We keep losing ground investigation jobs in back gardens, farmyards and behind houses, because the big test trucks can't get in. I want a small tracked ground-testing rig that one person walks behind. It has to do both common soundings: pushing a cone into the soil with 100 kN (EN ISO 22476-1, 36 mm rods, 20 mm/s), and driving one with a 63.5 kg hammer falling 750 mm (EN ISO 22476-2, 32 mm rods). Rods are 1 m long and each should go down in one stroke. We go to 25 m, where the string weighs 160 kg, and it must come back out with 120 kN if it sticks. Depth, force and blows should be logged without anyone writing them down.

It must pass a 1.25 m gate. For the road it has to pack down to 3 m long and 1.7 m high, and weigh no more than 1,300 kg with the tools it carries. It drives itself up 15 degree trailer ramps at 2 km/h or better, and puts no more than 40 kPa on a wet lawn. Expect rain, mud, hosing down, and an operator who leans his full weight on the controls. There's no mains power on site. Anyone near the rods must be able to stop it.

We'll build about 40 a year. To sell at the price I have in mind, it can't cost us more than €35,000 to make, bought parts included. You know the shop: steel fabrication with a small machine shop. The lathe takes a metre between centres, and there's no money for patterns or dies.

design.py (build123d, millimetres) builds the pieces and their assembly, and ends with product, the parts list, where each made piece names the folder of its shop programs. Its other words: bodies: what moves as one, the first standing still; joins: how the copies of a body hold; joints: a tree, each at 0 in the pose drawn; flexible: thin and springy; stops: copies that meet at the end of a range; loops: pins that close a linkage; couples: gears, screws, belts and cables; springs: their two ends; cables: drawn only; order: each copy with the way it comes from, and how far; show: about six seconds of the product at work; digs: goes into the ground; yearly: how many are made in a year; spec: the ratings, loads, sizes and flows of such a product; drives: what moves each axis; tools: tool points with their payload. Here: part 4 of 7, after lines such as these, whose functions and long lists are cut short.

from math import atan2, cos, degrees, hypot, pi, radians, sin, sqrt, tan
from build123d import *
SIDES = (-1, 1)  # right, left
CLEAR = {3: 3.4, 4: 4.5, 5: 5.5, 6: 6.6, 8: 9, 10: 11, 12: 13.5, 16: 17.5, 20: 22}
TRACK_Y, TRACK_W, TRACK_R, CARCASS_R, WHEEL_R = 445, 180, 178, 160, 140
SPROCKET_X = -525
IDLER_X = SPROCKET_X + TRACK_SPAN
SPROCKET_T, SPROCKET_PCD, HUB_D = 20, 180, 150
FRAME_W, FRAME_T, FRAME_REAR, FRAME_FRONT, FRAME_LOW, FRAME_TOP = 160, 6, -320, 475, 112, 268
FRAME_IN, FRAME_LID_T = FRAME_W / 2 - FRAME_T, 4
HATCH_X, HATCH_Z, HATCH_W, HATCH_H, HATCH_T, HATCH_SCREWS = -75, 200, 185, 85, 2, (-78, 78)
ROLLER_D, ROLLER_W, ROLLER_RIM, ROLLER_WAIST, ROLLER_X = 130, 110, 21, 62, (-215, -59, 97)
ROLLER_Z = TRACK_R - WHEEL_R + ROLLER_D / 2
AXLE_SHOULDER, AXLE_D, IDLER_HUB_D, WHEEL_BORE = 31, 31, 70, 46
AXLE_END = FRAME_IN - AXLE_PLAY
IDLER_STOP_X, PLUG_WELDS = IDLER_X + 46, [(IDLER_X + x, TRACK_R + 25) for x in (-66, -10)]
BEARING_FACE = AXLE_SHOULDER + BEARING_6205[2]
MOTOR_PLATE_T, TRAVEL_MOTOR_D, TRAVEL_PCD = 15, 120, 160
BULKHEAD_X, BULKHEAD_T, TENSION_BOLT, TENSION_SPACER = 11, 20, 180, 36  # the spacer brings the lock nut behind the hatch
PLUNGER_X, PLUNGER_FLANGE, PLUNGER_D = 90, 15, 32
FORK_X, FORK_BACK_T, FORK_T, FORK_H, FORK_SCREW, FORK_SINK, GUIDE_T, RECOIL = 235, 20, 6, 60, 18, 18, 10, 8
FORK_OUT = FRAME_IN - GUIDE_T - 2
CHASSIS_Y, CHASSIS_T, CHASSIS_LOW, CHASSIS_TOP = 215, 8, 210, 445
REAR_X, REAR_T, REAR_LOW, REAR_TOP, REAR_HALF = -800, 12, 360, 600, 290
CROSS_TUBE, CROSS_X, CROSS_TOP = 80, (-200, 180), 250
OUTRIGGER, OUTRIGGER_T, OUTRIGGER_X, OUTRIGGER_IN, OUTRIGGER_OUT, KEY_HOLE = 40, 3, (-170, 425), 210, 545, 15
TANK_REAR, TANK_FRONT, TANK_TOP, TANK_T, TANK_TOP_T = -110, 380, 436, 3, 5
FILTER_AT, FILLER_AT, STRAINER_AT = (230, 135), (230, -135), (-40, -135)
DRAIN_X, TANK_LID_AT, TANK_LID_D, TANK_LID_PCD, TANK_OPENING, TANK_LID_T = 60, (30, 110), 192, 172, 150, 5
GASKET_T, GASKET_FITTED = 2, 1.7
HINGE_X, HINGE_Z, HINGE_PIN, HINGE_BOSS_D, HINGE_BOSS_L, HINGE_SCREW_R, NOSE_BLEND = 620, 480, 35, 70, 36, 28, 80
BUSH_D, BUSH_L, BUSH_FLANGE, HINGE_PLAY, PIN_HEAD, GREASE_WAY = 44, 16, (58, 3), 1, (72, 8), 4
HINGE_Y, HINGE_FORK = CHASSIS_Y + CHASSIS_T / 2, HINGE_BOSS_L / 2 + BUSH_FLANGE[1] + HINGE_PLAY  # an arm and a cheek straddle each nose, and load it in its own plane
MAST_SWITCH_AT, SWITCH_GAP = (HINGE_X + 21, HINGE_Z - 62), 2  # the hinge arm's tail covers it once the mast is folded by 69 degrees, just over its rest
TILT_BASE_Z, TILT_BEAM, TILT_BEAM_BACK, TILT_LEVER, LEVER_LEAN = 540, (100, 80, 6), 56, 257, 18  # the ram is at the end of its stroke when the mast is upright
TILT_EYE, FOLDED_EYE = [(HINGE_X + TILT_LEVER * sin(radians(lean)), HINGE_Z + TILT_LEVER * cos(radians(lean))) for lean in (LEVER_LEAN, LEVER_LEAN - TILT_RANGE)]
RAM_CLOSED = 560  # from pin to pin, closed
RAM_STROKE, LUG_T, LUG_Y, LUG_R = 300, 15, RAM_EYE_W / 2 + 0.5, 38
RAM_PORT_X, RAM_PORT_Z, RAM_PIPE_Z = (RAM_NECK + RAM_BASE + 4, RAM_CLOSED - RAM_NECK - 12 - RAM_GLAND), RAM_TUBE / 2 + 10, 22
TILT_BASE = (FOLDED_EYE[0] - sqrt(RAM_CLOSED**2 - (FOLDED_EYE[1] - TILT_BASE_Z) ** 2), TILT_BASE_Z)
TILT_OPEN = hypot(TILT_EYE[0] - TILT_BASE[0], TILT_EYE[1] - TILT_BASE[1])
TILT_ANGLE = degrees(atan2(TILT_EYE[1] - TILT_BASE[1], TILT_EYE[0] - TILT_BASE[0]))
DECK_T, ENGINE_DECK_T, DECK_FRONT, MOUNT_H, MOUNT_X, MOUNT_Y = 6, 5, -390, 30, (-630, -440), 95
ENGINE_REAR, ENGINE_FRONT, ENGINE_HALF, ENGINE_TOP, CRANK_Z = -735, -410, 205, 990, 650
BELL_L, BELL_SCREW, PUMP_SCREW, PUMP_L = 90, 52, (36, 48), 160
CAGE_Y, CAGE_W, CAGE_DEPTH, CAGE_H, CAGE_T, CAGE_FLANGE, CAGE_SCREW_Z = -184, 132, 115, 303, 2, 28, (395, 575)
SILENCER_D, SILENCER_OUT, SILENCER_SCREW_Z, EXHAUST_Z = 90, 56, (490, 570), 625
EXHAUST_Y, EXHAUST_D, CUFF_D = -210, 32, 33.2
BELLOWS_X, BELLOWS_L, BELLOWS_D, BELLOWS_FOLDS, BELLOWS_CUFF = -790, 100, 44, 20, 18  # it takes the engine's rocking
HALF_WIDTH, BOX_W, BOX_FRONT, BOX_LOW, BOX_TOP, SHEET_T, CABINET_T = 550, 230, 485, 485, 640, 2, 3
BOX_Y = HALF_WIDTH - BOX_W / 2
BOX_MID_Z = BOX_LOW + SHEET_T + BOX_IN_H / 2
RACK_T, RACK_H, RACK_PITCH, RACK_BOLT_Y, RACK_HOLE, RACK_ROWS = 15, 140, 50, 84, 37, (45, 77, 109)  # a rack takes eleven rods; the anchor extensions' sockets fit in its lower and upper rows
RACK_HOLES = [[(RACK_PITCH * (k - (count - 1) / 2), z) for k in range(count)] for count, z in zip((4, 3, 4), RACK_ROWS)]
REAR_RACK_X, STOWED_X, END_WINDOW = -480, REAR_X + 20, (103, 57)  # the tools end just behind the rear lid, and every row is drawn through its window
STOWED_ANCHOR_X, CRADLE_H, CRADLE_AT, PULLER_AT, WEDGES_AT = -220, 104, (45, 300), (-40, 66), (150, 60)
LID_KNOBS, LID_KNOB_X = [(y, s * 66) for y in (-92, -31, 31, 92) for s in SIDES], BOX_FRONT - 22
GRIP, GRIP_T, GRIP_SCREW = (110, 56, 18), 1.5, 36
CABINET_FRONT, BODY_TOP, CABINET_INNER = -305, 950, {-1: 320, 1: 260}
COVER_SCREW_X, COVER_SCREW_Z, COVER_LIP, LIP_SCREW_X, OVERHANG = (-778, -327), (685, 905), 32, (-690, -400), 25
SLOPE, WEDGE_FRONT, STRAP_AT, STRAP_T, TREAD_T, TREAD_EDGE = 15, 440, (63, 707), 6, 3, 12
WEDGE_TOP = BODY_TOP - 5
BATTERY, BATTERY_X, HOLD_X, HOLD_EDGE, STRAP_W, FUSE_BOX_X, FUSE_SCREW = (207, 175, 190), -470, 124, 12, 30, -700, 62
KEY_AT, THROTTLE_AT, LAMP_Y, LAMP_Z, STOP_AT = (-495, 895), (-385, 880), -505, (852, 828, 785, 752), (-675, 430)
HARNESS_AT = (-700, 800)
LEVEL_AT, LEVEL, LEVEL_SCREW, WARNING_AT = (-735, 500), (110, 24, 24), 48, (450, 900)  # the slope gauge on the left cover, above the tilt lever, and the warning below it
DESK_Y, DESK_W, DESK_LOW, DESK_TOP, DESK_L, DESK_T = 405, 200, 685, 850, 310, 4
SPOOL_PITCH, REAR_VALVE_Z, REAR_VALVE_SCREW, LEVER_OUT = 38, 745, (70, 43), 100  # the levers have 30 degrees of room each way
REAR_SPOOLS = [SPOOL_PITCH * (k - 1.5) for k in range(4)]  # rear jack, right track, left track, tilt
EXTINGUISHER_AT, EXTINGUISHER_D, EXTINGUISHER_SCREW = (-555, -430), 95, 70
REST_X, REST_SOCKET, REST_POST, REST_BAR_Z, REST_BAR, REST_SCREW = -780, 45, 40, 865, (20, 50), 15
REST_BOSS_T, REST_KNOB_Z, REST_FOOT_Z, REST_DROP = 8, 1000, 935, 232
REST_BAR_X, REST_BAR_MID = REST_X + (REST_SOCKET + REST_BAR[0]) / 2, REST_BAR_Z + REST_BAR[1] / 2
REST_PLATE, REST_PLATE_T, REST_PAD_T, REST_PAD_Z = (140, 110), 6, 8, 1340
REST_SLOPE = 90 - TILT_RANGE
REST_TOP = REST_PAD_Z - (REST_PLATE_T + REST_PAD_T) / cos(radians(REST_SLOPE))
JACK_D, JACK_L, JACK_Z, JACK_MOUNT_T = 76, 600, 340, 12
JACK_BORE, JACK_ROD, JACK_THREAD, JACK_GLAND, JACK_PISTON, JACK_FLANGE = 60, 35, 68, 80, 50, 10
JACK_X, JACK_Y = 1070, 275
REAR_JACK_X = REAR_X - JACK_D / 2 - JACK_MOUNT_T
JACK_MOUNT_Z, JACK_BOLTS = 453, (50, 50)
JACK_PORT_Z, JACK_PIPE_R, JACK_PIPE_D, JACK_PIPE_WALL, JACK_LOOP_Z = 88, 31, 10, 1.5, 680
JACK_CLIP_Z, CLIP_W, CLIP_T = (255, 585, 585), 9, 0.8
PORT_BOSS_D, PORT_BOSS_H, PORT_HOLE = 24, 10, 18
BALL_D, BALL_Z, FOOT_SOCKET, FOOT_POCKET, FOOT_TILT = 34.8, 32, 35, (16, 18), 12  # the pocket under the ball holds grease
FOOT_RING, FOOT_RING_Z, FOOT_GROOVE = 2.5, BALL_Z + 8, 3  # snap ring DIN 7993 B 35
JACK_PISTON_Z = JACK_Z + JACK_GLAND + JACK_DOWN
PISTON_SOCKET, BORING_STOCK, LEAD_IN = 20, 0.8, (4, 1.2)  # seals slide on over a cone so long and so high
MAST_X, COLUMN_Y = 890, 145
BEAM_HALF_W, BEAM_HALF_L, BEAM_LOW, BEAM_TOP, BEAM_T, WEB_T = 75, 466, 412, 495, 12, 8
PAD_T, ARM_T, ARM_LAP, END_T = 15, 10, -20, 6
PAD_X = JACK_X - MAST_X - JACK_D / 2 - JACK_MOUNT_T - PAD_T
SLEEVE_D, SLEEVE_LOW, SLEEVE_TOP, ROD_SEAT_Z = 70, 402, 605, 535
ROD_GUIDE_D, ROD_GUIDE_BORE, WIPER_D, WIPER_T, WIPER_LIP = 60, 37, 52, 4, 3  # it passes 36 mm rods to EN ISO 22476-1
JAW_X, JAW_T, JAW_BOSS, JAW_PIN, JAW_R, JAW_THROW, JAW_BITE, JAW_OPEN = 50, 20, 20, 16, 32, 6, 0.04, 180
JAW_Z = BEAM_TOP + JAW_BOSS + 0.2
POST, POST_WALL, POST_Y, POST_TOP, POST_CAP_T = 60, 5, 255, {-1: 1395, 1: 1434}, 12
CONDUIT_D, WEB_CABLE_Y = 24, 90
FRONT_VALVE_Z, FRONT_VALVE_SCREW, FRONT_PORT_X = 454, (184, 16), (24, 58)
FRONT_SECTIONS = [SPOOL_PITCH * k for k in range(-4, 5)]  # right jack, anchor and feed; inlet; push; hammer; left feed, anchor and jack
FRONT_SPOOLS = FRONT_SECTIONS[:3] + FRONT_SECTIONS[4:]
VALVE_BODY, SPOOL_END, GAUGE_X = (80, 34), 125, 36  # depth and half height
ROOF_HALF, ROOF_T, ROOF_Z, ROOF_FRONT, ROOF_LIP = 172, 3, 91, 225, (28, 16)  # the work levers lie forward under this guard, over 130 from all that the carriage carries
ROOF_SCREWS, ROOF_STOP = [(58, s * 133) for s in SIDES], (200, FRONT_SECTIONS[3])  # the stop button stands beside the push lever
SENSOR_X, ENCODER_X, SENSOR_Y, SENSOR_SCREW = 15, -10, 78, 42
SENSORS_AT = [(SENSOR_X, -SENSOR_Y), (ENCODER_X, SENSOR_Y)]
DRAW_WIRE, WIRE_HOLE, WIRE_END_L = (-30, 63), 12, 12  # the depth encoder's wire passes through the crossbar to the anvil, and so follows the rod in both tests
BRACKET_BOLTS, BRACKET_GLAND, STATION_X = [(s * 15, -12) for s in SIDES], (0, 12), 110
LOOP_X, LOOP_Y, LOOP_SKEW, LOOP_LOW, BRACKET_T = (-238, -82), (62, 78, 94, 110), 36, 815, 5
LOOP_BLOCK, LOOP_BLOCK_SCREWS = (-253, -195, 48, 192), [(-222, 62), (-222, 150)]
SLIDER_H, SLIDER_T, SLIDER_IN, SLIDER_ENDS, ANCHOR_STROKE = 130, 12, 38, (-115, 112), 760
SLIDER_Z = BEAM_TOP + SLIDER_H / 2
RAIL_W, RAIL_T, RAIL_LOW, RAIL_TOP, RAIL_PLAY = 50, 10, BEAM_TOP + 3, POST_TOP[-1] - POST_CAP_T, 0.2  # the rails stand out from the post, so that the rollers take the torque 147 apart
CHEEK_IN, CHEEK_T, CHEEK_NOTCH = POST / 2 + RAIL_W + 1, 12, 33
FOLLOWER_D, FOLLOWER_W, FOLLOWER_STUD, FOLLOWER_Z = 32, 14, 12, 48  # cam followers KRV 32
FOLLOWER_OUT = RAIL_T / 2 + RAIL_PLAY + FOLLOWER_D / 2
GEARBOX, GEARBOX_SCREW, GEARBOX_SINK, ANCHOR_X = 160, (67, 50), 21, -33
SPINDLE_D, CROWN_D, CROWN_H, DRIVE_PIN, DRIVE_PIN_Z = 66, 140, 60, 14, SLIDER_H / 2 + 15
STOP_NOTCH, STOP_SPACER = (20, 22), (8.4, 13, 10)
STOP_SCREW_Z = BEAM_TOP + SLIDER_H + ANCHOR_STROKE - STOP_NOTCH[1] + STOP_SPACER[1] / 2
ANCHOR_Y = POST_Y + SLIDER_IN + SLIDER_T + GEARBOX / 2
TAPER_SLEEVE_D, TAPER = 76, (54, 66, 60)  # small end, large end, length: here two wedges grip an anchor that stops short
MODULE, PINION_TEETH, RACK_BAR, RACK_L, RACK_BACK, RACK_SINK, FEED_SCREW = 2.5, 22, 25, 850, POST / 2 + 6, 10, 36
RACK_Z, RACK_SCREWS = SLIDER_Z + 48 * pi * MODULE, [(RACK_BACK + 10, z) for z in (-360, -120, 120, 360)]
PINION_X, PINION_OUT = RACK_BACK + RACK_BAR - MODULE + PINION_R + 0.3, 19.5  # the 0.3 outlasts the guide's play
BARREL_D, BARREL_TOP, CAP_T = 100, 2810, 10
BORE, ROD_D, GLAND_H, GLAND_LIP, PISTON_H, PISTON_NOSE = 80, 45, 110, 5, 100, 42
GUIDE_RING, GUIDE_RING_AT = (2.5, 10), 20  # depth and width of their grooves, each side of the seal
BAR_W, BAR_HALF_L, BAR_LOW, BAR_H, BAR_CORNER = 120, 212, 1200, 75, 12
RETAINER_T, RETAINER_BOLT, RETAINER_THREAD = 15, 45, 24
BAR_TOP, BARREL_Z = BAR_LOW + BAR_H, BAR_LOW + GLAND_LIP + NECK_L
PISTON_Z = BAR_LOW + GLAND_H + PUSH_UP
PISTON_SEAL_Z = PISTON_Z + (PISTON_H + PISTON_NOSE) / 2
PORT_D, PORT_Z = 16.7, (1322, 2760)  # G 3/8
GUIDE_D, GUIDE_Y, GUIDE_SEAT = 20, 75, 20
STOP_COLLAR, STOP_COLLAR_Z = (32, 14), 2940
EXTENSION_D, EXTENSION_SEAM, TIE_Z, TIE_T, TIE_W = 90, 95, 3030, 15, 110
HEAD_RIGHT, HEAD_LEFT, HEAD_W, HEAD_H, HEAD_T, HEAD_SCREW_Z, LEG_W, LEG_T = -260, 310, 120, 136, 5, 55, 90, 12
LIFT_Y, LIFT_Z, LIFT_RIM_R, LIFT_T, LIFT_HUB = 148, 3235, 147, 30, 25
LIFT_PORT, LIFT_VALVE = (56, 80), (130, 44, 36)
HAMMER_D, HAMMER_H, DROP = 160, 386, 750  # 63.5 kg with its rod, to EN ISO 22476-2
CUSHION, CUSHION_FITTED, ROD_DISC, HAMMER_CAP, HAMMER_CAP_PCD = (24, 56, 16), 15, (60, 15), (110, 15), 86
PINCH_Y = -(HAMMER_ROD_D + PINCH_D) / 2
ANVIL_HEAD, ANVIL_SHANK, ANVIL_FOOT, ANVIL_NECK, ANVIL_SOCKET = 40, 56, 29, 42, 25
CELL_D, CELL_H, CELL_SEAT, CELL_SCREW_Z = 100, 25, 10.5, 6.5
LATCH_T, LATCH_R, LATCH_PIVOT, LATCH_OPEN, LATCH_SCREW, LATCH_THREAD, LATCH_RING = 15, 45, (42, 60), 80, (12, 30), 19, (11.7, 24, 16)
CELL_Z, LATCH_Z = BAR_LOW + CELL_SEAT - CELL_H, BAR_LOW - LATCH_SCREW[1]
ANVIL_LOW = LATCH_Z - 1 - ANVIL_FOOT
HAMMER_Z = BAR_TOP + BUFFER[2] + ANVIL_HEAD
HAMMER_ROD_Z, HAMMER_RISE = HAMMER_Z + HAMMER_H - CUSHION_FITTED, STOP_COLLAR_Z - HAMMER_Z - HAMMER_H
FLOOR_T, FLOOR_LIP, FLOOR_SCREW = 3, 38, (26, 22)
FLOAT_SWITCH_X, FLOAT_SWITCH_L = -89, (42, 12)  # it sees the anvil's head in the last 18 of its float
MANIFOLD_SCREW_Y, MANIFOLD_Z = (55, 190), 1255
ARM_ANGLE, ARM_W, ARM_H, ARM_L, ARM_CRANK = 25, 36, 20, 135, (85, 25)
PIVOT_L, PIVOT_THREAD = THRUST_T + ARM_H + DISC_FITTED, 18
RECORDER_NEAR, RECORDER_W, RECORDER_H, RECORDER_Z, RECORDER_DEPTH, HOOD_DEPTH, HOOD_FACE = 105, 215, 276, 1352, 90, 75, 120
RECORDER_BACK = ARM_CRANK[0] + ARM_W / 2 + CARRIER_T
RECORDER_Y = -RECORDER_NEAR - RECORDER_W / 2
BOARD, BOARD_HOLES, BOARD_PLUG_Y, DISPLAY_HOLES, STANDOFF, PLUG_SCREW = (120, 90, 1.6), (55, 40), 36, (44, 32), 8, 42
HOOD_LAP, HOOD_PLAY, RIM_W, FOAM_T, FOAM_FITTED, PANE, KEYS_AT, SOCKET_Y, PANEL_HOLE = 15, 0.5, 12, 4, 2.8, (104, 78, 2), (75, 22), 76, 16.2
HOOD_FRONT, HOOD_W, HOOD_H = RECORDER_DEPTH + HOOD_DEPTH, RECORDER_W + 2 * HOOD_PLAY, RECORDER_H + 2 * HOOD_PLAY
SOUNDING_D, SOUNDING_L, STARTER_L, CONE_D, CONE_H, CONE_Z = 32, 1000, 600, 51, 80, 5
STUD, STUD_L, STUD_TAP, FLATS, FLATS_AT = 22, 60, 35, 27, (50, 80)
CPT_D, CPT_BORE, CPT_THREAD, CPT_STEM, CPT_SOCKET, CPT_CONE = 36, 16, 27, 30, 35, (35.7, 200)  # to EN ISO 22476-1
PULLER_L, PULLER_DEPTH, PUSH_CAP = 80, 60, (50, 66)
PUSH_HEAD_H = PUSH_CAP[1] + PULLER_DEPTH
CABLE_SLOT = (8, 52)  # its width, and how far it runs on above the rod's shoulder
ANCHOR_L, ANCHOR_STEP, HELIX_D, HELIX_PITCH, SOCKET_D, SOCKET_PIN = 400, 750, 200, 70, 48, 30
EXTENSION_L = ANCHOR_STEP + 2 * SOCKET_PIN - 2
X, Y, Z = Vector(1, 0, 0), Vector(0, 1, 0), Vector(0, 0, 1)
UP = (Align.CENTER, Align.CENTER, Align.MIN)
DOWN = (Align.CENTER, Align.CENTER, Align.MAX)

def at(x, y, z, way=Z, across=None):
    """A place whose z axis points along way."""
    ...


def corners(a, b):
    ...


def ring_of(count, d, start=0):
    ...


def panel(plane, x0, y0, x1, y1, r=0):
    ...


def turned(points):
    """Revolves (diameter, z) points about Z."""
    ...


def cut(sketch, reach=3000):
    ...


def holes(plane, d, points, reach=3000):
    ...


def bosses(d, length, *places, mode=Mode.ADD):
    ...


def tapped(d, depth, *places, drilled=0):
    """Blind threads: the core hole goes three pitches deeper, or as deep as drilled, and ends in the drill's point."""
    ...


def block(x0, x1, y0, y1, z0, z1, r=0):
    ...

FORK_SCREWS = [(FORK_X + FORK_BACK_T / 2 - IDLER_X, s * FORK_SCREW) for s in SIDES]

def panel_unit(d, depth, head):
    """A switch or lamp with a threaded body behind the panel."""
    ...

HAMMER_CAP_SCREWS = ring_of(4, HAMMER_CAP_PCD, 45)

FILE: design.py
def make_data_socket():
    with BuildPart() as socket:
        panel_unit(16, 20, [(20, 0), (20, 4), (17, 4), (17, 16), (15, 18), (0, 18)])  # with its dust cap
    return socket.part


def make_board():
    with BuildPart() as board:
        Box(*BOARD, align=UP)
        holes(Plane.XY, 3.2, corners(*BOARD_HOLES))
    return board.part


def make_display():
    with BuildPart() as display:
        Box(93, 70, 1.6, align=DOWN)
        Box(78, 50, STANDOFF, align=UP)
        holes(Plane.XY, 3.2, corners(*DISPLAY_HOLES))
    return display.part


def make_plug():
    with BuildPart() as plug:
        block(-18, 18, -PLUG_SCREW - 7, PLUG_SCREW + 7, -4, 0, 4)
        block(-17, 17, -35, 35, -66, -4, 6)
        block(-21, 21, -30, 30, -38, -26)  # locking levers
        bosses(24, 18, at(0, 0, -66, -Z))
        block(-10, 10, -24, 24, 0, 10)
        holes(Plane.XY, CLEAR[4], [(0, s * PLUG_SCREW) for s in SIDES])
    return plug.part

# ---------------------------------------------------------------- sounding tools


def sounding_rod(length):
    Cylinder(SOUNDING_D / 2, length, align=UP)
    tapped(STUD, STUD_TAP, at(0, 0, 0, -Z), at(0, 0, length))
    for s in SIDES:  # spanner flats
        for low, high in (FLATS_AT, [length - z for z in FLATS_AT]):
            cut(panel(Plane.YZ, s * FLATS / 2, low, s * SOUNDING_D, high))


def make_sounding_rod():
    with BuildPart() as rod:
        sounding_rod(SOUNDING_L)
    return rod.part


def make_starter_rod():
    with BuildPart() as rod:
        sounding_rod(STARTER_L)
    return rod.part


def make_cone():
    with BuildPart() as cone:
        turned([(0, 0), (2, 0), (CONE_D, CONE_D / 2 - 1), (CONE_D, CONE_H - 10), (SOUNDING_D, CONE_H), (18, CONE_H), (18, CONE_H + 5), (STUD, CONE_H + 5), (STUD, CONE_H + 30), (18, CONE_H + 32), (0, CONE_H + 32)])
    return cone.part


def make_stud():
    with BuildPart() as stud:
        turned([(0, 0), (STUD - 4, 0), (STUD, 2), (STUD, STUD_L - 2), (STUD - 4, STUD_L), (0, STUD_L)])
    return stud.part


def cpt_stem(z):
    return [(CPT_THREAD, z), (CPT_THREAD, z + CPT_STEM - 2), (CPT_THREAD - 4, z + CPT_STEM)]


def make_cpt_cone():
    """A 60 degree tip of 10 cm2 and a friction sleeve of 150 cm2, each on its own load cell."""
    d, length = CPT_CONE
    tip = d / 2 / tan(radians(30))
    seams = [point for z in (tip + 8, tip + 143) for point in ((d, z), (d - 2, z), (d - 2, z + 1), (d, z + 1))]
    with BuildPart() as cone:
        turned([(0, 0), (d, tip), *seams, (d, length), *cpt_stem(length), (0, length + CPT_STEM)])
    return cone.part


def make_cpt_rod():
    """Hollow, for the cone's cable. Its socket takes the stem of the cone, or of the rod below."""
    with BuildPart() as rod:
        turned([(CPT_THREAD, 0), (CPT_D, 0), (CPT_D, SOUNDING_L), *cpt_stem(SOUNDING_L), (CPT_BORE, SOUNDING_L + CPT_STEM), (CPT_BORE, CPT_SOCKET), (CPT_THREAD, CPT_SOCKET)])
    return rod.part


def push_head_blank():
    d, high = PUSH_CAP
    turned([(0, 0), (d - 2, 0), (d, 1), (d, high - 4), (SOUNDING_D, high), (SOUNDING_D, PUSH_HEAD_H - 1), (SOUNDING_D - 2, PUSH_HEAD_H), (0, PUSH_HEAD_H)])
    tapped(CPT_THREAD, CPT_SOCKET, at(0, 0, 0, -Z))


def make_push_head():
    """A cap for the top rod of a static string. The anvil pushes on its stem and the puller grips it; the cone's cable leaves by the slot, below both."""
    wide, high = CABLE_SLOT
    with BuildPart() as head:
        push_head_blank()
        with BuildSketch(Plane.YZ.offset(-wide / 2)):
            SlotOverall(2 * high, wide, rotation=90)
        extrude(amount=PUSH_CAP[0], mode=Mode.SUBTRACT)
    return head.part


def make_puller():
    """Screwed into the anvil once, it drops over each dynamic rod in turn, or over the push head's stem; its balls grip as it rises."""
    shoulder = PULLER_L + ANVIL_SOCKET
    stem = [(SOUNDING_D, PULLER_L), (SOUNDING_D, shoulder), (STUD, shoulder), (STUD, shoulder + STUD_L / 2), (0, shoulder + STUD_L / 2)]
    with BuildPart() as puller:
        turned([(SOUNDING_D + 8, 0), (68, 0), (84, 30), (84, PULLER_L - 10), (74, PULLER_L), *stem, (0, PULLER_DEPTH), (SOUNDING_D + 1, PULLER_DEPTH), (SOUNDING_D + 1, 4)])
    return puller.part


def make_wedge():
    """Two of them grip an anchor's shaft in the foot's taper sleeve; it lies on its flat face."""
    small, large, long = TAPER
    with BuildPart() as wedge:
        turned([(SOUNDING_D, 0), (small + 2, 0), (large + 2, long), (SOUNDING_D, long)])
        split(bisect_by=Plane.YZ.offset(2))
    return wedge.part


def anchor_shaft(length, *tip):
    """It ends in a socket for the next length."""
    floor = length - 2 * SOCKET_PIN
    turned([(0, 0), *tip, (SOUNDING_D, floor - 25), (SOCKET_D, floor - 15), (SOCKET_D, length), (SOUNDING_D + 1, length), (SOUNDING_D + 1, floor), (0, floor)])
    holes(Plane.XZ, DRIVE_PIN + 0.2, [(0, length - SOCKET_PIN)])


def make_anchor():
    """Short enough to be stood under the foot."""
    with BuildPart() as anchor:
        with BuildLine():
            Helix(HELIX_PITCH, HELIX_PITCH, SOUNDING_D / 2, center=(0, 0, 60))
        with BuildSketch(Plane.XZ):
            add(panel(Plane.XY, SOUNDING_D / 2 - 3, 56, HELIX_D / 2, 64))
        sweep(is_frenet=True)
        anchor_shaft(ANCHOR_L, (SOUNDING_D, 35))
    return anchor.part


def make_anchor_extension():
    """It is dropped through the spindle and the foot into the socket below."""
    with BuildPart() as extension:
        anchor_shaft(EXTENSION_L, (SOUNDING_D - 4, 0), (SOUNDING_D, 2))
        holes(Plane.XZ, DRIVE_PIN + 0.2, [(0, EXTENSION_L - SOCKET_PIN - ANCHOR_STEP)])
    return extension.part


# ---------------------------------------------------------------- where the copies stand: right side first


def on_axle(x, side, z, out=0, way=1):
    """On a track's middle plane, or out from it; z points outward, or inward with way = -1."""
    return at(x, side * (TRACK_Y + out), z, Y * side * way)


def on_mast(x, y, z, way=Z, across=None):
    return at(MAST_X + x, y, z, way, across)


def in_rack(x, side, hole, d, way=X):
    """A tool of diameter d that lies in one of the racks' holes."""
    return at(x, side * BOX_Y + hole[0], BOX_LOW + SHEET_T + hole[1] - (RACK_HOLE - d) / 2, way)


def both_ends(places, z):
    return [place * at(0, 0, s * z, Z * s) for place in places for s in SIDES]


def each(places, *offsets):
    return [place * offset for place in places for offset in offsets]


DRIVES = [on_axle(SPROCKET_X, s, TRACK_R) for s in SIDES]
IDLERS = [on_axle(IDLER_X, s, TRACK_R) for s in SIDES]
ROLLERS = [on_axle(x, s, ROLLER_Z) for s in SIDES for x in ROLLER_X]
TENSIONERS = [at(0, s * TRACK_Y, TRACK_R, X) for s in SIDES]
HATCHES = [on_axle(HATCH_X, s, HATCH_Z, FRAME_W / 2) for s in SIDES]
HINGES = [at(HINGE_X, s * HINGE_Y, HINGE_Z, Y * s) for s in SIDES]
HINGE_PINS = each(HINGES, at(0, 0, HINGE_FORK + ARM_T))
MAST_SWITCH = at(MAST_SWITCH_AT[0], -CHASSIS_Y - CHASSIS_T, MAST_SWITCH_AT[1], -Y)
TILT_WAY = Vector(cos(radians(TILT_ANGLE)), 0, sin(radians(TILT_ANGLE)))
TILT_CYLINDER = at(TILT_BASE[0], 0, TILT_BASE[1], TILT_WAY.cross(Y), TILT_WAY)  # ports up
TILT_EYES = [at(TILT_BASE[0], 0, TILT_BASE[1], Y), at(TILT_EYE[0], 0, TILT_EYE[1], Y)]
TANK_FACE, DRAIN = TANK_TOP + GASKET_FITTED, at(DRAIN_X, 0, CROSS_TOP, -Z)
CRANK = at(ENGINE_FRONT, 0, CRANK_Z, X)
MOUNTS = [at(x, s * MOUNT_Y, CHASSIS_TOP) for x in MOUNT_X for s in SIDES]
BOXES = [at(0, s * BOX_Y, 0) for s in SIDES]
BOX_ENDS = [at(REAR_X, s * BOX_Y, BOX_MID_Z, -X) for s in SIDES]
GRIPS = each(BOXES, at(BOX_FRONT, 0, BOX_MID_Z, X))
SLOPES = [Location((CABINET_FRONT, s * BOX_Y, WEDGE_TOP), (0, SLOPE, 0)) for s in SIDES]
RODS = [in_rack(STOWED_X + STUD_L / 2, -1, hole, SOUNDING_D) for hole in RACK_HOLES[2][:2]]
CPT_ROD = in_rack(OUTRIGGER_X[1] + RACK_T / 2 - SOUNDING_L, -1, RACK_HOLES[2][2], CPT_D)
EXTENSIONS = [in_rack(STOWED_X + EXTENSION_L, 1, hole, SOUNDING_D, -X) for row in RACK_HOLES[::2] for hole in row[:3]]  # three for each anchor
STOWED_ANCHORS = each(BOXES, at(STOWED_ANCHOR_X, 0, BOX_TOP + CRADLE_H - 0.25, X))
COVER_SCREWS = [at(x, s * HALF_WIDTH, z, Y * s) for s in SIDES for x in COVER_SCREW_X for z in COVER_SCREW_Z]
LIP_SCREWS = [at(x, s * (CABINET_INNER[s] - SHEET_T), BODY_TOP - COVER_LIP + 10, -Y * s) for s in SIDES for x in LIP_SCREW_X]
DECK_HOLES = [at(x + s * d, y, BOX_TOP) for x, d, y in ((BATTERY_X, HOLD_X, -BOX_Y), (FUSE_BOX_X, FUSE_SCREW, -BOX_Y), (BATTERY_X, HOLD_X, BOX_Y)) for s in SIDES]
REST_LOCK = at(REST_X, -REST_SOCKET / 2, REST_KNOB_Z, -Y)
REST_HEAD = Location((REST_X, 0, REST_TOP), (0, REST_SLOPE, 0))
JACKS = [at(REAR_JACK_X, 0, 0, Z, Y)] + [at(JACK_X, s * JACK_Y, 0) for s in SIDES]  # rear, right, left
JACK_FACES = [at(REAR_X, 0, JACK_MOUNT_Z, -X)] + [on_mast(PAD_X + PAD_T, s * JACK_Y, JACK_MOUNT_Z, X) for s in SIDES]
COLUMNS = [on_mast(0, s * COLUMN_Y, 0, Z, -X * s) for s in SIDES]  # x points the way of the oil ports
POSTS = [on_mast(0, s * POST_Y, 0) for s in SIDES]
SLIDERS = [on_mast(0, s * (POST_Y + SLIDER_IN), SLIDER_Z, Y * s) for s in SIDES]
FEEDS = each(SLIDERS, at(PINION_X, 0, SLIDER_T))
RACKS = [on_mast(0, s * (POST_Y + RAIL_T / 2), RACK_Z, Y * s) for s in SIDES]
CHEEKS = each(SLIDERS, *[at(s * (CHEEK_IN + CHEEK_T / 2), 0, -SLIDER_IN, X * s, Z) for s in SIDES])  # rear, front; z points away from the post
FOLLOWERS = each(CHEEKS, *[at(x, y, -CHEEK_T / 2, -Z) for x, y in corners(FOLLOWER_OUT, FOLLOWER_Z)])
EDGE_SCREWS = each(CHEEKS, *[at(0, s * FOLLOWER_Z, CHEEK_T / 2) for s in SIDES])
STOP_SCREWS = [on_mast(0, s * (POST_Y + POST / 2), STOP_SCREW_Z, Y * s) for s in SIDES]
JAWS = [on_mast(s * JAW_X, 0, JAW_Z, -Y * s, X * s) for s in SIDES]  # rear, front
LATCH = on_mast(*LATCH_PIVOT, 0)
GUARDS = [on_mast(0, 0, 0, Z, -X * s) for s in SIDES]
ANCHORS = [on_mast(ANCHOR_X, s * ANCHOR_Y, SLIDER_Z) for s in SIDES]
COLLARS = [on_mast(0, s * GUIDE_Y, STOP_COLLAR_Z) for s in SIDES]
LIFT, PINCH = on_mast(0, LIFT_Y, LIFT_Z, X), on_mast(0, PINCH_Y, LIFT_Z, X)
LIFT_MOTOR = on_mast(-HEAD_W / 2, LIFT_Y, LIFT_Z, -X, -Y)
LIFT_PORT_FACE = LIFT_MOTOR * at(0, -LIFT_PORT[0], LIFT_PORT[1], -Y, -X)
ARM = Location((MAST_X, -POST_Y, 0), (0, 0, ARM_ANGLE))
RECORDER = ARM * at(RECORDER_BACK, RECORDER_Y, RECORDER_Z)
PIVOT = on_mast(0, -POST_Y, POST_TOP[-1])
TOGGLES = [RECORDER * at(0, s * RECORDER_W / 2, 0, Y * s) for s in SIDES]
KEYS = [RECORDER * at(HOOD_FRONT, y, z, X) for y, z in corners(*KEYS_AT)]
SOCKETS = [RECORDER * at(RECORDER_DEPTH / 2, s * SOCKET_Y, -RECORDER_H / 2, -Z) for s in SIDES]
PLUG_FIXINGS = [RECORDER * at(RECORDER_DEPTH / 2, s * PLUG_SCREW, -RECORDER_H / 2, -Z) for s in SIDES]
FRONT_VALVE, REAR_VALVE = on_mast(BEAM_HALF_W, 0, FRONT_VALVE_Z), at(REAR_X + CABINET_T, DESK_Y, REAR_VALVE_Z)
ORIGIN = [Location()]

PLACES = {
    # chassis
    "Chassis plate": [at(0, s * (CHASSIS_Y + CHASSIS_T / 2), 0) for s in SIDES],
    "Cross tube": [at(x, 0, CROSS_TOP - CROSS_TUBE / 2) for x in CROSS_X],
    "Tilt beam": [at(TILT_BASE[0] - TILT_BEAM_BACK, 0, CHASSIS_TOP - 40)],
    "Base lug": [at(TILT_BASE[0], s * (LUG_Y + LUG_T / 2), TILT_BASE[1]) for s in SIDES],
    "Outrigger": [at(x, s * OUTRIGGER_IN, CHASSIS_TOP + OUTRIGGER / 2, Y * s, -X * s) for s in SIDES for x in OUTRIGGER_X],
    "Gusset": [at(x, s * (CHASSIS_Y + CHASSIS_T), CHASSIS_TOP, X * s, Y * s) for s in SIDES for x in OUTRIGGER_X],
    "Rear plate": [at(REAR_X, 0, 0)],
    "Engine deck": [at(0, 0, CHASSIS_TOP)],
    "Tank tray": ORIGIN,
    "Tank top": [at(0, 0, TANK_TOP - TANK_TOP_T)],
    "Hinge boss": HINGES,
    "Return filter": [at(*FILTER_AT, TANK_FACE)],
    "Filler cap": [at(*FILLER_AT, TANK_FACE)],
    "Suction strainer": [at(*STRAINER_AT, TANK_FACE)],
    "Tank screw": [at(x + s * 48, y, TANK_FACE + 8) for x, y in (FILTER_AT, FILLER_AT, STRAINER_AT) for s in SIDES],
    "Flange gasket": [at(x, y, TANK_FACE - GASKET_T) for x, y in (FILTER_AT, FILLER_AT, STRAINER_AT)],
    "Tank lid": [at(*TANK_LID_AT, TANK_FACE)],
    "Lid gasket": [at(*TANK_LID_AT, TANK_FACE - GASKET_T)],
    "Tank lid screw": [at(TANK_LID_AT[0] + x, TANK_LID_AT[1] + y, TANK_FACE + TANK_LID_T) for x, y in ring_of(6, TANK_LID_PCD)],
    "Drain boss": [DRAIN],
    "Drain seal": [DRAIN * at(0, 0, PORT_BOSS_H)],
    "Drain plug": [DRAIN * at(0, 0, PORT_BOSS_H + 1.5)],
    # undercarriage
    "Frame side": [at(0, s * (TRACK_Y + out * (FRAME_IN + FRAME_T / 2)), 0) for s in SIDES for out in SIDES],
    "Frame top": [at(0, s * TRACK_Y, 0) for s in SIDES],
    "Frame end": [at(0, s * TRACK_Y, 0) for s in SIDES],
    "Motor plate": [at(SPROCKET_X, s * (TRACK_Y - (FRAME_W + MOTOR_PLATE_T) / 2) + MOTOR_PLATE_T / 2, TRACK_R, -Y) for s in SIDES],
    "Bulkhead": each(TENSIONERS, at(0, 0, BULKHEAD_X)),
    "Idler guide": both_ends(IDLERS, FRAME_IN - GUIDE_T),
    "Hatch": HATCHES,
    "Hatch screw": each(HATCHES, *[at(x, 0, HATCH_T) for x in HATCH_SCREWS]),
    "Tension bolt": each(TENSIONERS, at(0, 0, PLUNGER_X - TENSION_BOLT, -Z)),
    "Tension nut": each(TENSIONERS, at(0, 0, BULKHEAD_X - TENSION_SPACER, -Z)),
    "Tension spacer": each(TENSIONERS, at(0, 0, BULKHEAD_X, -Z)),
    "Plunger": each(TENSIONERS, at(0, 0, PLUNGER_X)),
    "Track spring": each(TENSIONERS, at(0, 0, PLUNGER_X + PLUNGER_FLANGE)),
    "Fork back": each(TENSIONERS, at(0, 0, FORK_X)),
    "Fork leg": both_ends(IDLERS, FORK_OUT - FORK_T),
    "Fork screw": each(both_ends(IDLERS, FORK_OUT), *[at(x, y, 0) for x, y in FORK_SCREWS]),
    "Idler hub": IDLERS,
    "Idler disc": IDLERS,
    "Roller": ROLLERS,
    "Axle": ROLLERS + IDLERS,
    "Axle bolt": both_ends(ROLLERS, FRAME_W / 2),
    "Axle shim": both_ends(ROLLERS, AXLE_END),
    "Idler stop screw": both_ends([on_axle(IDLER_STOP_X, s, TRACK_R) for s in SIDES], FRAME_W / 2),
    "Wheel bearing inner": both_ends(ROLLERS + IDLERS, AXLE_SHOULDER),
    "Wheel bearing outer": both_ends(ROLLERS + IDLERS, AXLE_SHOULDER),
    "Wheel seal": each(both_ends(ROLLERS + IDLERS, ROLLER_W / 2 - 1), at(0, 0, 0, -Z)),
    "Roller spacer": both_ends(ROLLERS, BEARING_FACE),
    "Idler spacer": both_ends(IDLERS, BEARING_FACE),
    "Travel motor": DRIVES,
    "Travel hub": DRIVES,
    "Travel motor bolt": each(DRIVES, *[at(x, y, -FRAME_W / 2 - MOTOR_PLATE_T, -Z) for x, y in ring_of(6, TRAVEL_PCD)]),
    "Sprocket": each(DRIVES, at(0, 0, -SPROCKET_T / 2)),
    "Sprocket screw": each(DRIVES, *[at(x, y, SPROCKET_T / 2) for x, y in ring_of(6, SPROCKET_PCD)]),
    "Track": [at(SPROCKET_X, s * TRACK_Y, TRACK_R, -Y) for s in SIDES],
    # power unit
    "Engine": [at(0, 0, CRANK_Z)],
    "Engine mount": each(MOUNTS, at(0, 0, ENGINE_DECK_T)),
    "Mount bolt": each(MOUNTS, at(0, 0, 0, -Z)),
    "Coupling": [CRANK],
    "Bell housing": [CRANK],
    "Bell screw": [CRANK * at(x, y, 10) for x, y in corners(BELL_SCREW, BELL_SCREW)],
    "Pump": [CRANK * at(0, 0, BELL_L)],
    "Pump screw": [CRANK * at(x, y, BELL_L + 12) for x, y in corners(*PUMP_SCREW)],
    "Silencer": [at(REAR_X - SILENCER_OUT, CAGE_Y, 0)],
    "Silencer bolt": [at(REAR_X + REAR_T, CAGE_Y, z, X) for z in SILENCER_SCREW_Z],
    "Exhaust bellows": [at(BELLOWS_X, EXHAUST_Y, EXHAUST_Z, X)],
    "Exhaust clip": [at(BELLOWS_X + x, EXHAUST_Y, EXHAUST_Z, X) for x in (-BELLOWS_CUFF / 2, BELLOWS_L + BELLOWS_CUFF / 2)],
    "Exhaust cage": [at(REAR_X, CAGE_Y, REAR_LOW)],
    "Cage top": [at(REAR_X, CAGE_Y, REAR_LOW + CAGE_H)],
    "Cage screw": [at(REAR_X - CAGE_T, CAGE_Y + s * (CAGE_W / 2 + CAGE_FLANGE - 10), z, -X) for s in SIDES for z in CAGE_SCREW_Z],
    # side housings
    "Rod box": each(BOXES, at(0, 0, BOX_LOW)),
    "Box deck": each(BOXES, at(0, 0, BOX_TOP)),
    "End frame": each(BOX_ENDS, at(0, 0, -STRAP_T)),
    "Rear lid": BOX_ENDS,
    "Rear knob": each(BOX_ENDS, *[at(x, y, CABINET_T) for x, y in LID_KNOBS]),
    "Front lid": each(BOXES, at(BOX_FRONT, 0, BOX_MID_Z)),
    "Lid nut": each(BOXES, at(LID_KNOB_X, 0, BOX_TOP - 2 * CABINET_T, -Z)),
    "Front knob": each(BOXES, at(LID_KNOB_X, 0, BOX_TOP)),
    "Lid grip": GRIPS,
    "Grip screw": each(GRIPS, *[at(s * GRIP_SCREW, 0, GRIP_T) for s in SIDES]),
    "Rod rack": each(BOXES, *[at(x, 0, BOX_LOW + SHEET_T) for x in (REAR_RACK_X, *OUTRIGGER_X)]),
    "Rod rack screw": each(BOXES, *[at(REAR_RACK_X, s * RACK_BOLT_Y, BOX_LOW, -Z) for s in SIDES]),
    "Housing bolt": each(BOXES, *[at(x, s * RACK_BOLT_Y, BOX_LOW - OUTRIGGER_T, -Z) for x in OUTRIGGER_X for s in SIDES]),
    "Sounding rod": RODS,
    "Rod stud": each(RODS, at(0, 0, -STUD_L / 2)),
    "CPT rod": [CPT_ROD],
    "CPT cone": [CPT_ROD * at(0, 0, -CPT_CONE[1])],
    "Push head": [at(PULLER_AT[0], BOX_Y - PULLER_AT[1], BOX_TOP)],
    "Rod puller": [at(PULLER_AT[0], PULLER_AT[1] - BOX_Y, BOX_TOP)],
    "Anchor extension": EXTENSIONS,
    "Anchor cradle": each(BOXES, *[at(STOWED_ANCHOR_X + x, 0, BOX_TOP) for x in CRADLE_AT]),
    "Anchor": STOWED_ANCHORS,
    "Socket pin": each(STOWED_ANCHORS, at(0, 0, ANCHOR_L - SOCKET_PIN, Y, Z)) + each(EXTENSIONS, at(0, 0, EXTENSION_L - SOCKET_PIN, Y, Z)),
    "Anchor wedge": each(BOXES, *[at(WEDGES_AT[0], s * WEDGES_AT[1], BOX_TOP - 2, X, Z) for s in SIDES]),
    "Right cabinet": ORIGIN,
    "Left cabinet": ORIGIN,
    "Right cover": ORIGIN,
    "Left cover": ORIGIN,
    "Cover screw": COVER_SCREWS,
    "Lip screw": LIP_SCREWS,
    "Cover nut": each(COVER_SCREWS, at(0, 0, -SHEET_T - CABINET_T, -Z)),
    "Lip nut": each(LIP_SCREWS, at(0, 0, -SHEET_T - CABINET_T, -Z)),
    "Deck nut": each(DECK_HOLES, at(0, 0, -CABINET_T, -Z)),
    "Wedge side": each(BOXES, *[at(CABINET_FRONT, s * (BOX_W - SHEET_T) / 2, BOX_TOP) for s in SIDES]),
    "Wedge front": each(BOXES, at(WEDGE_FRONT, 0, BOX_TOP)),
    "Lid strap": each(SLOPES, *[at(x, 0, 0) for x in STRAP_AT]),
    "Tread plate": SLOPES,
    "Tread knob": each(SLOPES, *[at(x, 0, TREAD_T) for x in STRAP_AT]),
    "Desk top": [at(REAR_X, DESK_Y, 0)],
    "Desk cheek": [at(REAR_X, DESK_Y + s * (DESK_W - DESK_T) / 2, DESK_LOW) for s in SIDES],
    "Rear valve": [REAR_VALVE],
    "Rear valve bolt": [REAR_VALVE * at(-CABINET_T - DESK_T, y, z, -X) for y, z in corners(*REAR_VALVE_SCREW)],
    "Drive lever": [REAR_VALVE * at(-LEVER_OUT, y, 17) for y in REAR_SPOOLS],
    "Oil cooler": [at(BATTERY_X, BOX_Y, BOX_TOP)],
    "Battery": [at(BATTERY_X, -BOX_Y, BOX_TOP)],
    "Battery tray": [at(BATTERY_X, -BOX_Y, BOX_TOP)],
    "Battery strap": [at(BATTERY_X, -BOX_Y, BOX_TOP + STRAP_T)],
    "Battery screw": each(DECK_HOLES[:2], at(0, 0, STRAP_T + SHEET_T)),
    "Fuse box": [at(FUSE_BOX_X, -BOX_Y, BOX_TOP)],
    "Cabinet screw": each(DECK_HOLES[2:], at(0, 0, 3)),
    "Key switch": [at(REAR_X, *KEY_AT, -X)],
    "Stop button": [at(*STOP_AT, BODY_TOP), FRONT_VALVE * at(*ROOF_STOP, ROOF_Z)],
    "Switch nut": [at(REAR_X + CABINET_T, *KEY_AT, X), at(*STOP_AT, BODY_TOP - SHEET_T, -Z), FRONT_VALVE * at(*ROOF_STOP, ROOF_Z - ROOF_T, -Z)],
    "Lamp": [at(REAR_X, LAMP_Y, z, -X) for z in LAMP_Z],
    "Throttle knob": [at(REAR_X, *THROTTLE_AT, -X)],
    "Lamp nut": [at(REAR_X + CABINET_T, LAMP_Y, z, X) for z in LAMP_Z] + [at(REAR_X + CABINET_T, *THROTTLE_AT, X)],
    "Grommet": [at(HARNESS_AT[0], s * CABINET_INNER[s], HARNESS_AT[1], Y * s) for s in SIDES],
    "Extinguisher": [at(*EXTINGUISHER_AT, BODY_TOP + 58, -X, -Z)],
    "Extinguisher screw": [at(EXTINGUISHER_AT[0] + s * EXTINGUISHER_SCREW, EXTINGUISHER_AT[1], BODY_TOP - SHEET_T, -Z) for s in SIDES],
    "Extinguisher tags": [at(EXTINGUISHER_AT[0] - 185, EXTINGUISHER_AT[1], BODY_TOP + 72)],
    "Slope gauge": [at(*LEVEL_AT, BODY_TOP)],
    "Slope gauge screw": [at(LEVEL_AT[0] + s * LEVEL_SCREW, LEVEL_AT[1], BODY_TOP - SHEET_T, -Z) for s in SIDES],
    "Slope warning": [at(REAR_X, *WARNING_AT, -X)],
    "Rest bar": [at(REST_BAR_X, 0, REST_BAR_MID)],
    "Rest bar screw": [at(REST_BAR_X, s * (CABINET_INNER[s] + CABINET_T), REST_BAR_MID + k * REST_SCREW, Y * s) for s in SIDES for k in SIDES],
    "Rest socket": [at(REST_X, 0, REST_BAR_Z)],
    "Rest post": [at(REST_X, 0, REST_FOOT_Z)],
    "Rest boss": [REST_LOCK],
    "Rest knob": [REST_LOCK * at(0, 0, REST_BOSS_T)],
    "Rest plate": [REST_HEAD],
    "Rest pad": [REST_HEAD * at(0, 0, REST_PLATE_T)],
    # jacks
    "Jack barrel": each(JACKS, at(0, 0, JACK_Z)),
    "Jack cap": each(JACKS, at(0, 0, JACK_Z + JACK_L)),
    "Jack port": each(JACKS, at(JACK_D / 2, 0, JACK_Z + JACK_PORT_Z, X)),
    "Jack mount": JACK_FACES,
    "Jack bolt": each(JACK_FACES, *[at(x, y, JACK_MOUNT_T) for x, y in corners(*JACK_BOLTS)]),
    "Jack gland": each(JACKS, at(0, 0, JACK_Z)),
    "Jack rod seal": each(JACKS, at(0, 0, JACK_Z + JACK_GLAND - 18)),
    "Jack wiper": each(JACKS, at(0, 0, JACK_Z - JACK_FLANGE)),
    "Jack O-ring": each(JACKS, at(0, 0, JACK_Z + JACK_GLAND - 27.5)),
    "Jack piston": each(JACKS, at(0, 0, JACK_PISTON_Z)),
    "Jack piston seal": each(JACKS, at(0, 0, JACK_PISTON_Z + JACK_PISTON / 2 + 6.5)),
    "Jack piston O-ring": each(JACKS, at(0, 0, JACK_PISTON_Z + PISTON_SOCKET / 2)),
    "Jack piston screw": each(JACKS, at(0, 0, JACK_PISTON_Z + JACK_PISTON)),
    "Jack rod": each(JACKS, at(0, 0, BALL_Z)),
    "Jack foot": JACKS,
    "Foot ring": each(JACKS, at(0, 0, FOOT_RING_Z)),
    "Check valve": each(JACKS, at(JACK_D / 2 + PORT_BOSS_H, 0, JACK_Z + JACK_PORT_Z)),
    "Pipe fitting": each(JACKS, at(0, 0, JACK_Z + JACK_L + JACK_FLANGE)),
    "Jack pipe": each(JACKS, at(0, 0, JACK_Z)),
    "Jack clip": [jack * at(0, 0, JACK_Z + z) for jack, z in zip(JACKS, JACK_CLIP_Z)],
    # mast hinge and tilt cylinder
    "Hinge pin": HINGE_PINS,
    "Hinge screw": each(HINGE_PINS, *[at(s * HINGE_SCREW_R, 0, PIN_HEAD[1]) for s in SIDES]),
    "Grease nipple": each(HINGE_PINS, at(0, 0, PIN_HEAD[1])),
    "Hinge bush": both_ends(HINGES, HINGE_BOSS_L / 2),
    "Mast switch": [MAST_SWITCH],
    "Tilt barrel": [TILT_CYLINDER],
    "Tilt rod": [TILT_CYLINDER * at(TILT_OPEN - RAM_CLOSED, 0, 0)],
    "Holding valve": [TILT_CYLINDER * at(RAM_PORT_X[0], 0, RAM_PORT_Z)],
    "Ram elbow": [TILT_CYLINDER * at(RAM_PORT_X[1], 0, RAM_PORT_Z)],
    "Tilt pin": each(TILT_EYES, at(0, 0, LUG_Y + LUG_T)),
    "Tilt washer": each(TILT_EYES, at(0, 0, -LUG_Y - LUG_T, -Z)),

    "Tilt bolt": each(TILT_EYES, at(0, 0, -LUG_Y - LUG_T - 4, -Z)),
    # mast foot
    "Beam bottom": [on_mast(0, 0, BEAM_LOW)],
    "Beam top": [on_mast(0, 0, BEAM_TOP - BEAM_T)],
    "Front web": [on_mast(BEAM_HALF_W - WEB_T, 0, 0)],
    "Rear web": [on_mast(-BEAM_HALF_W, 0, 0)],
    "End plate": [on_mast(0, s * (BEAM_HALF_L + END_T / 2), 0) for s in SIDES],
    "Hinge arm": [on_mast(0, s * (HINGE_Y - HINGE_FORK - ARM_T / 2), 0) for s in SIDES],
    "Hinge cheek": [on_mast(0, s * (HINGE_Y + HINGE_FORK + ARM_T / 2), 0) for s in SIDES],
    "Tilt lug": [on_mast(0, s * (LUG_Y + LUG_T / 2), 0) for s in SIDES],
    "Jack pad": each(JACK_FACES[1:], at(0, 0, -PAD_T)),
    "Jack rib": [on_mast(0, s * JACK_Y, 0) for s in SIDES],
    "Rod sleeve": each(COLUMNS, at(0, 0, SLEEVE_LOW)),
    "Taper sleeve": [on_mast(ANCHOR_X, s * ANCHOR_Y, SLEEVE_LOW) for s in SIDES],
    "Rod guide": [on_mast(0, 0, SLEEVE_LOW)],
    "Rod wiper": [on_mast(0, 0, SLEEVE_LOW + WIPER_LIP)],
    "Clamp jaw": JAWS,
    "Jaw spacer": both_ends(JAWS, JAW_T / 2 + 0.25),
    "Jaw pin": each(JAWS, at(0, 0, -35)),
    "Right post": POSTS[:1],
    "Left post": POSTS[1:],
    "Rail": [on_mast(0, s * POST_Y, 0, Z, -X) for s in SIDES],
    "Rack rail": POSTS,
    "Cable gland": [PIVOT * at(0, 0, PIVOT_L + PIVOT_THREAD), on_mast(BRACKET_GLAND[0], POST_Y + BRACKET_GLAND[1], POST_TOP[1] + BRACKET_T)],
    "Cable bush": [on_mast(-BEAM_HALF_W, s * WEB_CABLE_Y, FRONT_VALVE_Z, -X) for s in SIDES],
    "Right cap": [on_mast(0, -POST_Y, POST_TOP[-1])],
    "Left cap": [on_mast(0, POST_Y, POST_TOP[1])],
    "Rack": RACKS,
    "Rack screw": each(RACKS, *[at(x, y, RACK_BAR - RACK_SINK) for x, y in RACK_SCREWS]),
    "Stop screw": each(STOP_SCREWS, at(0, 0, STOP_SPACER[2])),
    "Stop spacer": STOP_SCREWS,
    "Loop bracket": [on_mast(0, POST_Y, POST_TOP[1])],
    "Bracket bolt": [on_mast(x, POST_Y + y, POST_TOP[1] + BRACKET_T) for x, y in BRACKET_BOLTS],
    "Loop block": [on_mast(0, 0, POST_TOP[1])],
    "Loop block screw": [on_mast(x, y, POST_TOP[1] + BRACKET_T) for x, y in LOOP_BLOCK_SCREWS],
    "Front valve": [FRONT_VALVE],
    "Front valve bolt": [FRONT_VALVE * at(10, y, z, X) for y, z in corners(*FRONT_VALVE_SCREW)],
    "Work lever": [FRONT_VALVE * at(SPOOL_END, y, 0, X) for y in FRONT_SPOOLS],
    "Lever guard": [FRONT_VALVE],
    "Lever guard screw": [FRONT_VALVE * at(x, y, VALVE_BODY[1] + ROOF_T) for x, y in ROOF_SCREWS],
    "Pressure gauge": [FRONT_VALVE * at(GAUGE_X, FRONT_SECTIONS[3], VALVE_BODY[1])],
    "Stop station": [on_mast(STATION_X, POST_Y, POST_TOP[1] + BRACKET_T)],
    "Station screw": [on_mast(STATION_X + s * SENSOR_SCREW, POST_Y, POST_TOP[1] + BRACKET_T + 3) for s in SIDES],
    "Junction box": [on_mast(*SENSORS_AT[0], BEAM_TOP)],
    "Depth encoder": [on_mast(*SENSORS_AT[1], BEAM_TOP)],
    "Sensor screw": [on_mast(x + s * SENSOR_SCREW, y, BEAM_TOP + 3) for x, y in SENSORS_AT for s in SIDES],
    "Cone": [on_mast(0, 0, CONE_Z)],
    "Starter rod": [on_mast(0, 0, CONE_Z + CONE_H)],
    # anchor heads
    "Slider plate": SLIDERS,
    "Slider cheek": CHEEKS,
    "Follower stud": FOLLOWERS,
    "Follower ring": each(FOLLOWERS, at(0, 0, 0.6)),
    "Follower nut": each(FOLLOWERS, at(0, 0, -CHEEK_T, -Z)),
    "Edge screw": each(EDGE_SCREWS, at(0, 0, 20 - CHEEK_T - 1 + RAIL_PLAY / 2)),
    "Edge nut": EDGE_SCREWS,
    "Anchor drive": ANCHORS,
    "Anchor spindle": ANCHORS,
    "Drive pin": [place * at(0, s * SPINDLE_D / 2, DRIVE_PIN_Z, Y * s, Z) for s, place in zip(SIDES, ANCHORS)],
    "Gearbox screw": each(SLIDERS, *[at(ANCHOR_X + x, y, SLIDER_T + GEARBOX - GEARBOX_SINK) for x, y in corners(*GEARBOX_SCREW)]),
    "Feed motor": FEEDS,
    "Feed shaft": FEEDS,
    "Feed screw": each(FEEDS, *[at(0, s * FEED_SCREW, 9) for s in SIDES]),
    "Pinion": each(SLIDERS, at(PINION_X, 0, PINION_OUT - SLIDER_IN)),
    # push cylinders and carriage
    "Piston rod": each(COLUMNS, at(0, 0, ROD_SEAT_Z)),
    "Rod screw": each(COLUMNS, at(0, 0, ROD_SEAT_Z - 40, -Z)),
    "Piston": each(COLUMNS, at(0, 0, PISTON_Z)),
    "Piston seal": each(COLUMNS, at(0, 0, PISTON_SEAL_Z - 4.5)),
    "Guide ring": each(COLUMNS, *[at(0, 0, PISTON_SEAL_Z + s * GUIDE_RING_AT - 4.85) for s in SIDES]),
    "Piston O-ring": each(COLUMNS, at(0, 0, PISTON_Z + PISTON_SOCKET / 2)),
    "Piston screw": each(COLUMNS, at(0, 0, PISTON_Z + PISTON_H)),
    "Crossbar": [on_mast(0, 0, BAR_LOW)],
    "Barrel neck": each(COLUMNS, at(0, 0, BAR_LOW + GLAND_LIP)),
    "Barrel": each(COLUMNS, at(0, 0, BARREL_Z)),
    "Barrel cap": each(COLUMNS, at(0, 0, BARREL_TOP)),
    "Gland": each(COLUMNS, at(0, 0, BAR_LOW)),
    "Rod seal": each(COLUMNS, at(0, 0, BAR_LOW + GLAND_H - 18)),
    "Wiper": each(COLUMNS, at(0, 0, BAR_LOW)),
    "Gland O-ring": each(COLUMNS, at(0, 0, BAR_LOW + GLAND_H - 27.5)),
    "Retainer": each(COLUMNS, at(0, 0, BAR_LOW - RETAINER_T)),
    "Retainer bolt": each(COLUMNS, *[at(x, y, BAR_LOW - RETAINER_T, -Z) for x, y in corners(RETAINER_BOLT, RETAINER_BOLT)]),
    "Port elbow": each(COLUMNS, *[at(BARREL_D / 2, 0, z, X) for z in PORT_Z]),
    "Manifold": [on_mast(-BAR_W / 2, 0, MANIFOLD_Z)],
    "Manifold screw": [on_mast(-BAR_W / 2 - 45, y, MANIFOLD_Z, -X) for y in MANIFOLD_SCREW_Y],
    "Load cell": [on_mast(0, 0, CELL_Z)],
    "Cell screw": [on_mast(CELL_D / 2 + 8, 0, BAR_LOW + CELL_SCREW_Z, X)],
    "Anvil": [on_mast(0, 0, ANVIL_LOW)],
    "Wire end": [on_mast(*DRAW_WIRE, HAMMER_Z - ANVIL_HEAD, -Z)],
    "Float switch": [on_mast(FLOAT_SWITCH_X, 0, BAR_TOP - FLOOR_T, -Z)],
    "Anvil buffer": [on_mast(0, 0, BAR_TOP)],
    "Push latch": [on_mast(0, 0, LATCH_Z)],
    "Latch screw": [LATCH * at(0, 0, BAR_LOW, -Z)],
    "Latch ring": [LATCH * at(0, 0, BAR_LOW - LATCH_RING[2])],
    "Hammer": [on_mast(0, 0, HAMMER_Z)],
    "Hammer rod": [on_mast(0, 0, HAMMER_ROD_Z)],
    "Rod disc": [on_mast(0, 0, HAMMER_ROD_Z - ROD_DISC[1])],
    "Disc screw": [on_mast(0, 0, HAMMER_ROD_Z - ROD_DISC[1], -Z)],
    "Rod cushion": [on_mast(0, 0, HAMMER_ROD_Z - ROD_DISC[1], -Z), on_mast(0, 0, HAMMER_ROD_Z)],
    "Hammer cap": [on_mast(0, 0, HAMMER_Z + HAMMER_H)],
    "Cap screw": [on_mast(x, y, HAMMER_Z + HAMMER_H + HAMMER_CAP[1]) for x, y in HAMMER_CAP_SCREWS],
    "Guide rod": [on_mast(0, s * GUIDE_Y, BAR_TOP - GUIDE_SEAT) for s in SIDES],
    "Guide screw": [on_mast(0, s * GUIDE_Y, TIE_Z + TIE_T) for s in SIDES],
    "Stop collar": COLLARS,
    "Collar screw": each(COLLARS, at(GUIDE_D / 2 + 8, 0, STOP_COLLAR[1] / 2, X)),
    "Guard": each(GUARDS, at(0, 0, BAR_TOP)),
    "Guard floor": each(GUARDS, at(0, 0, BAR_TOP)),
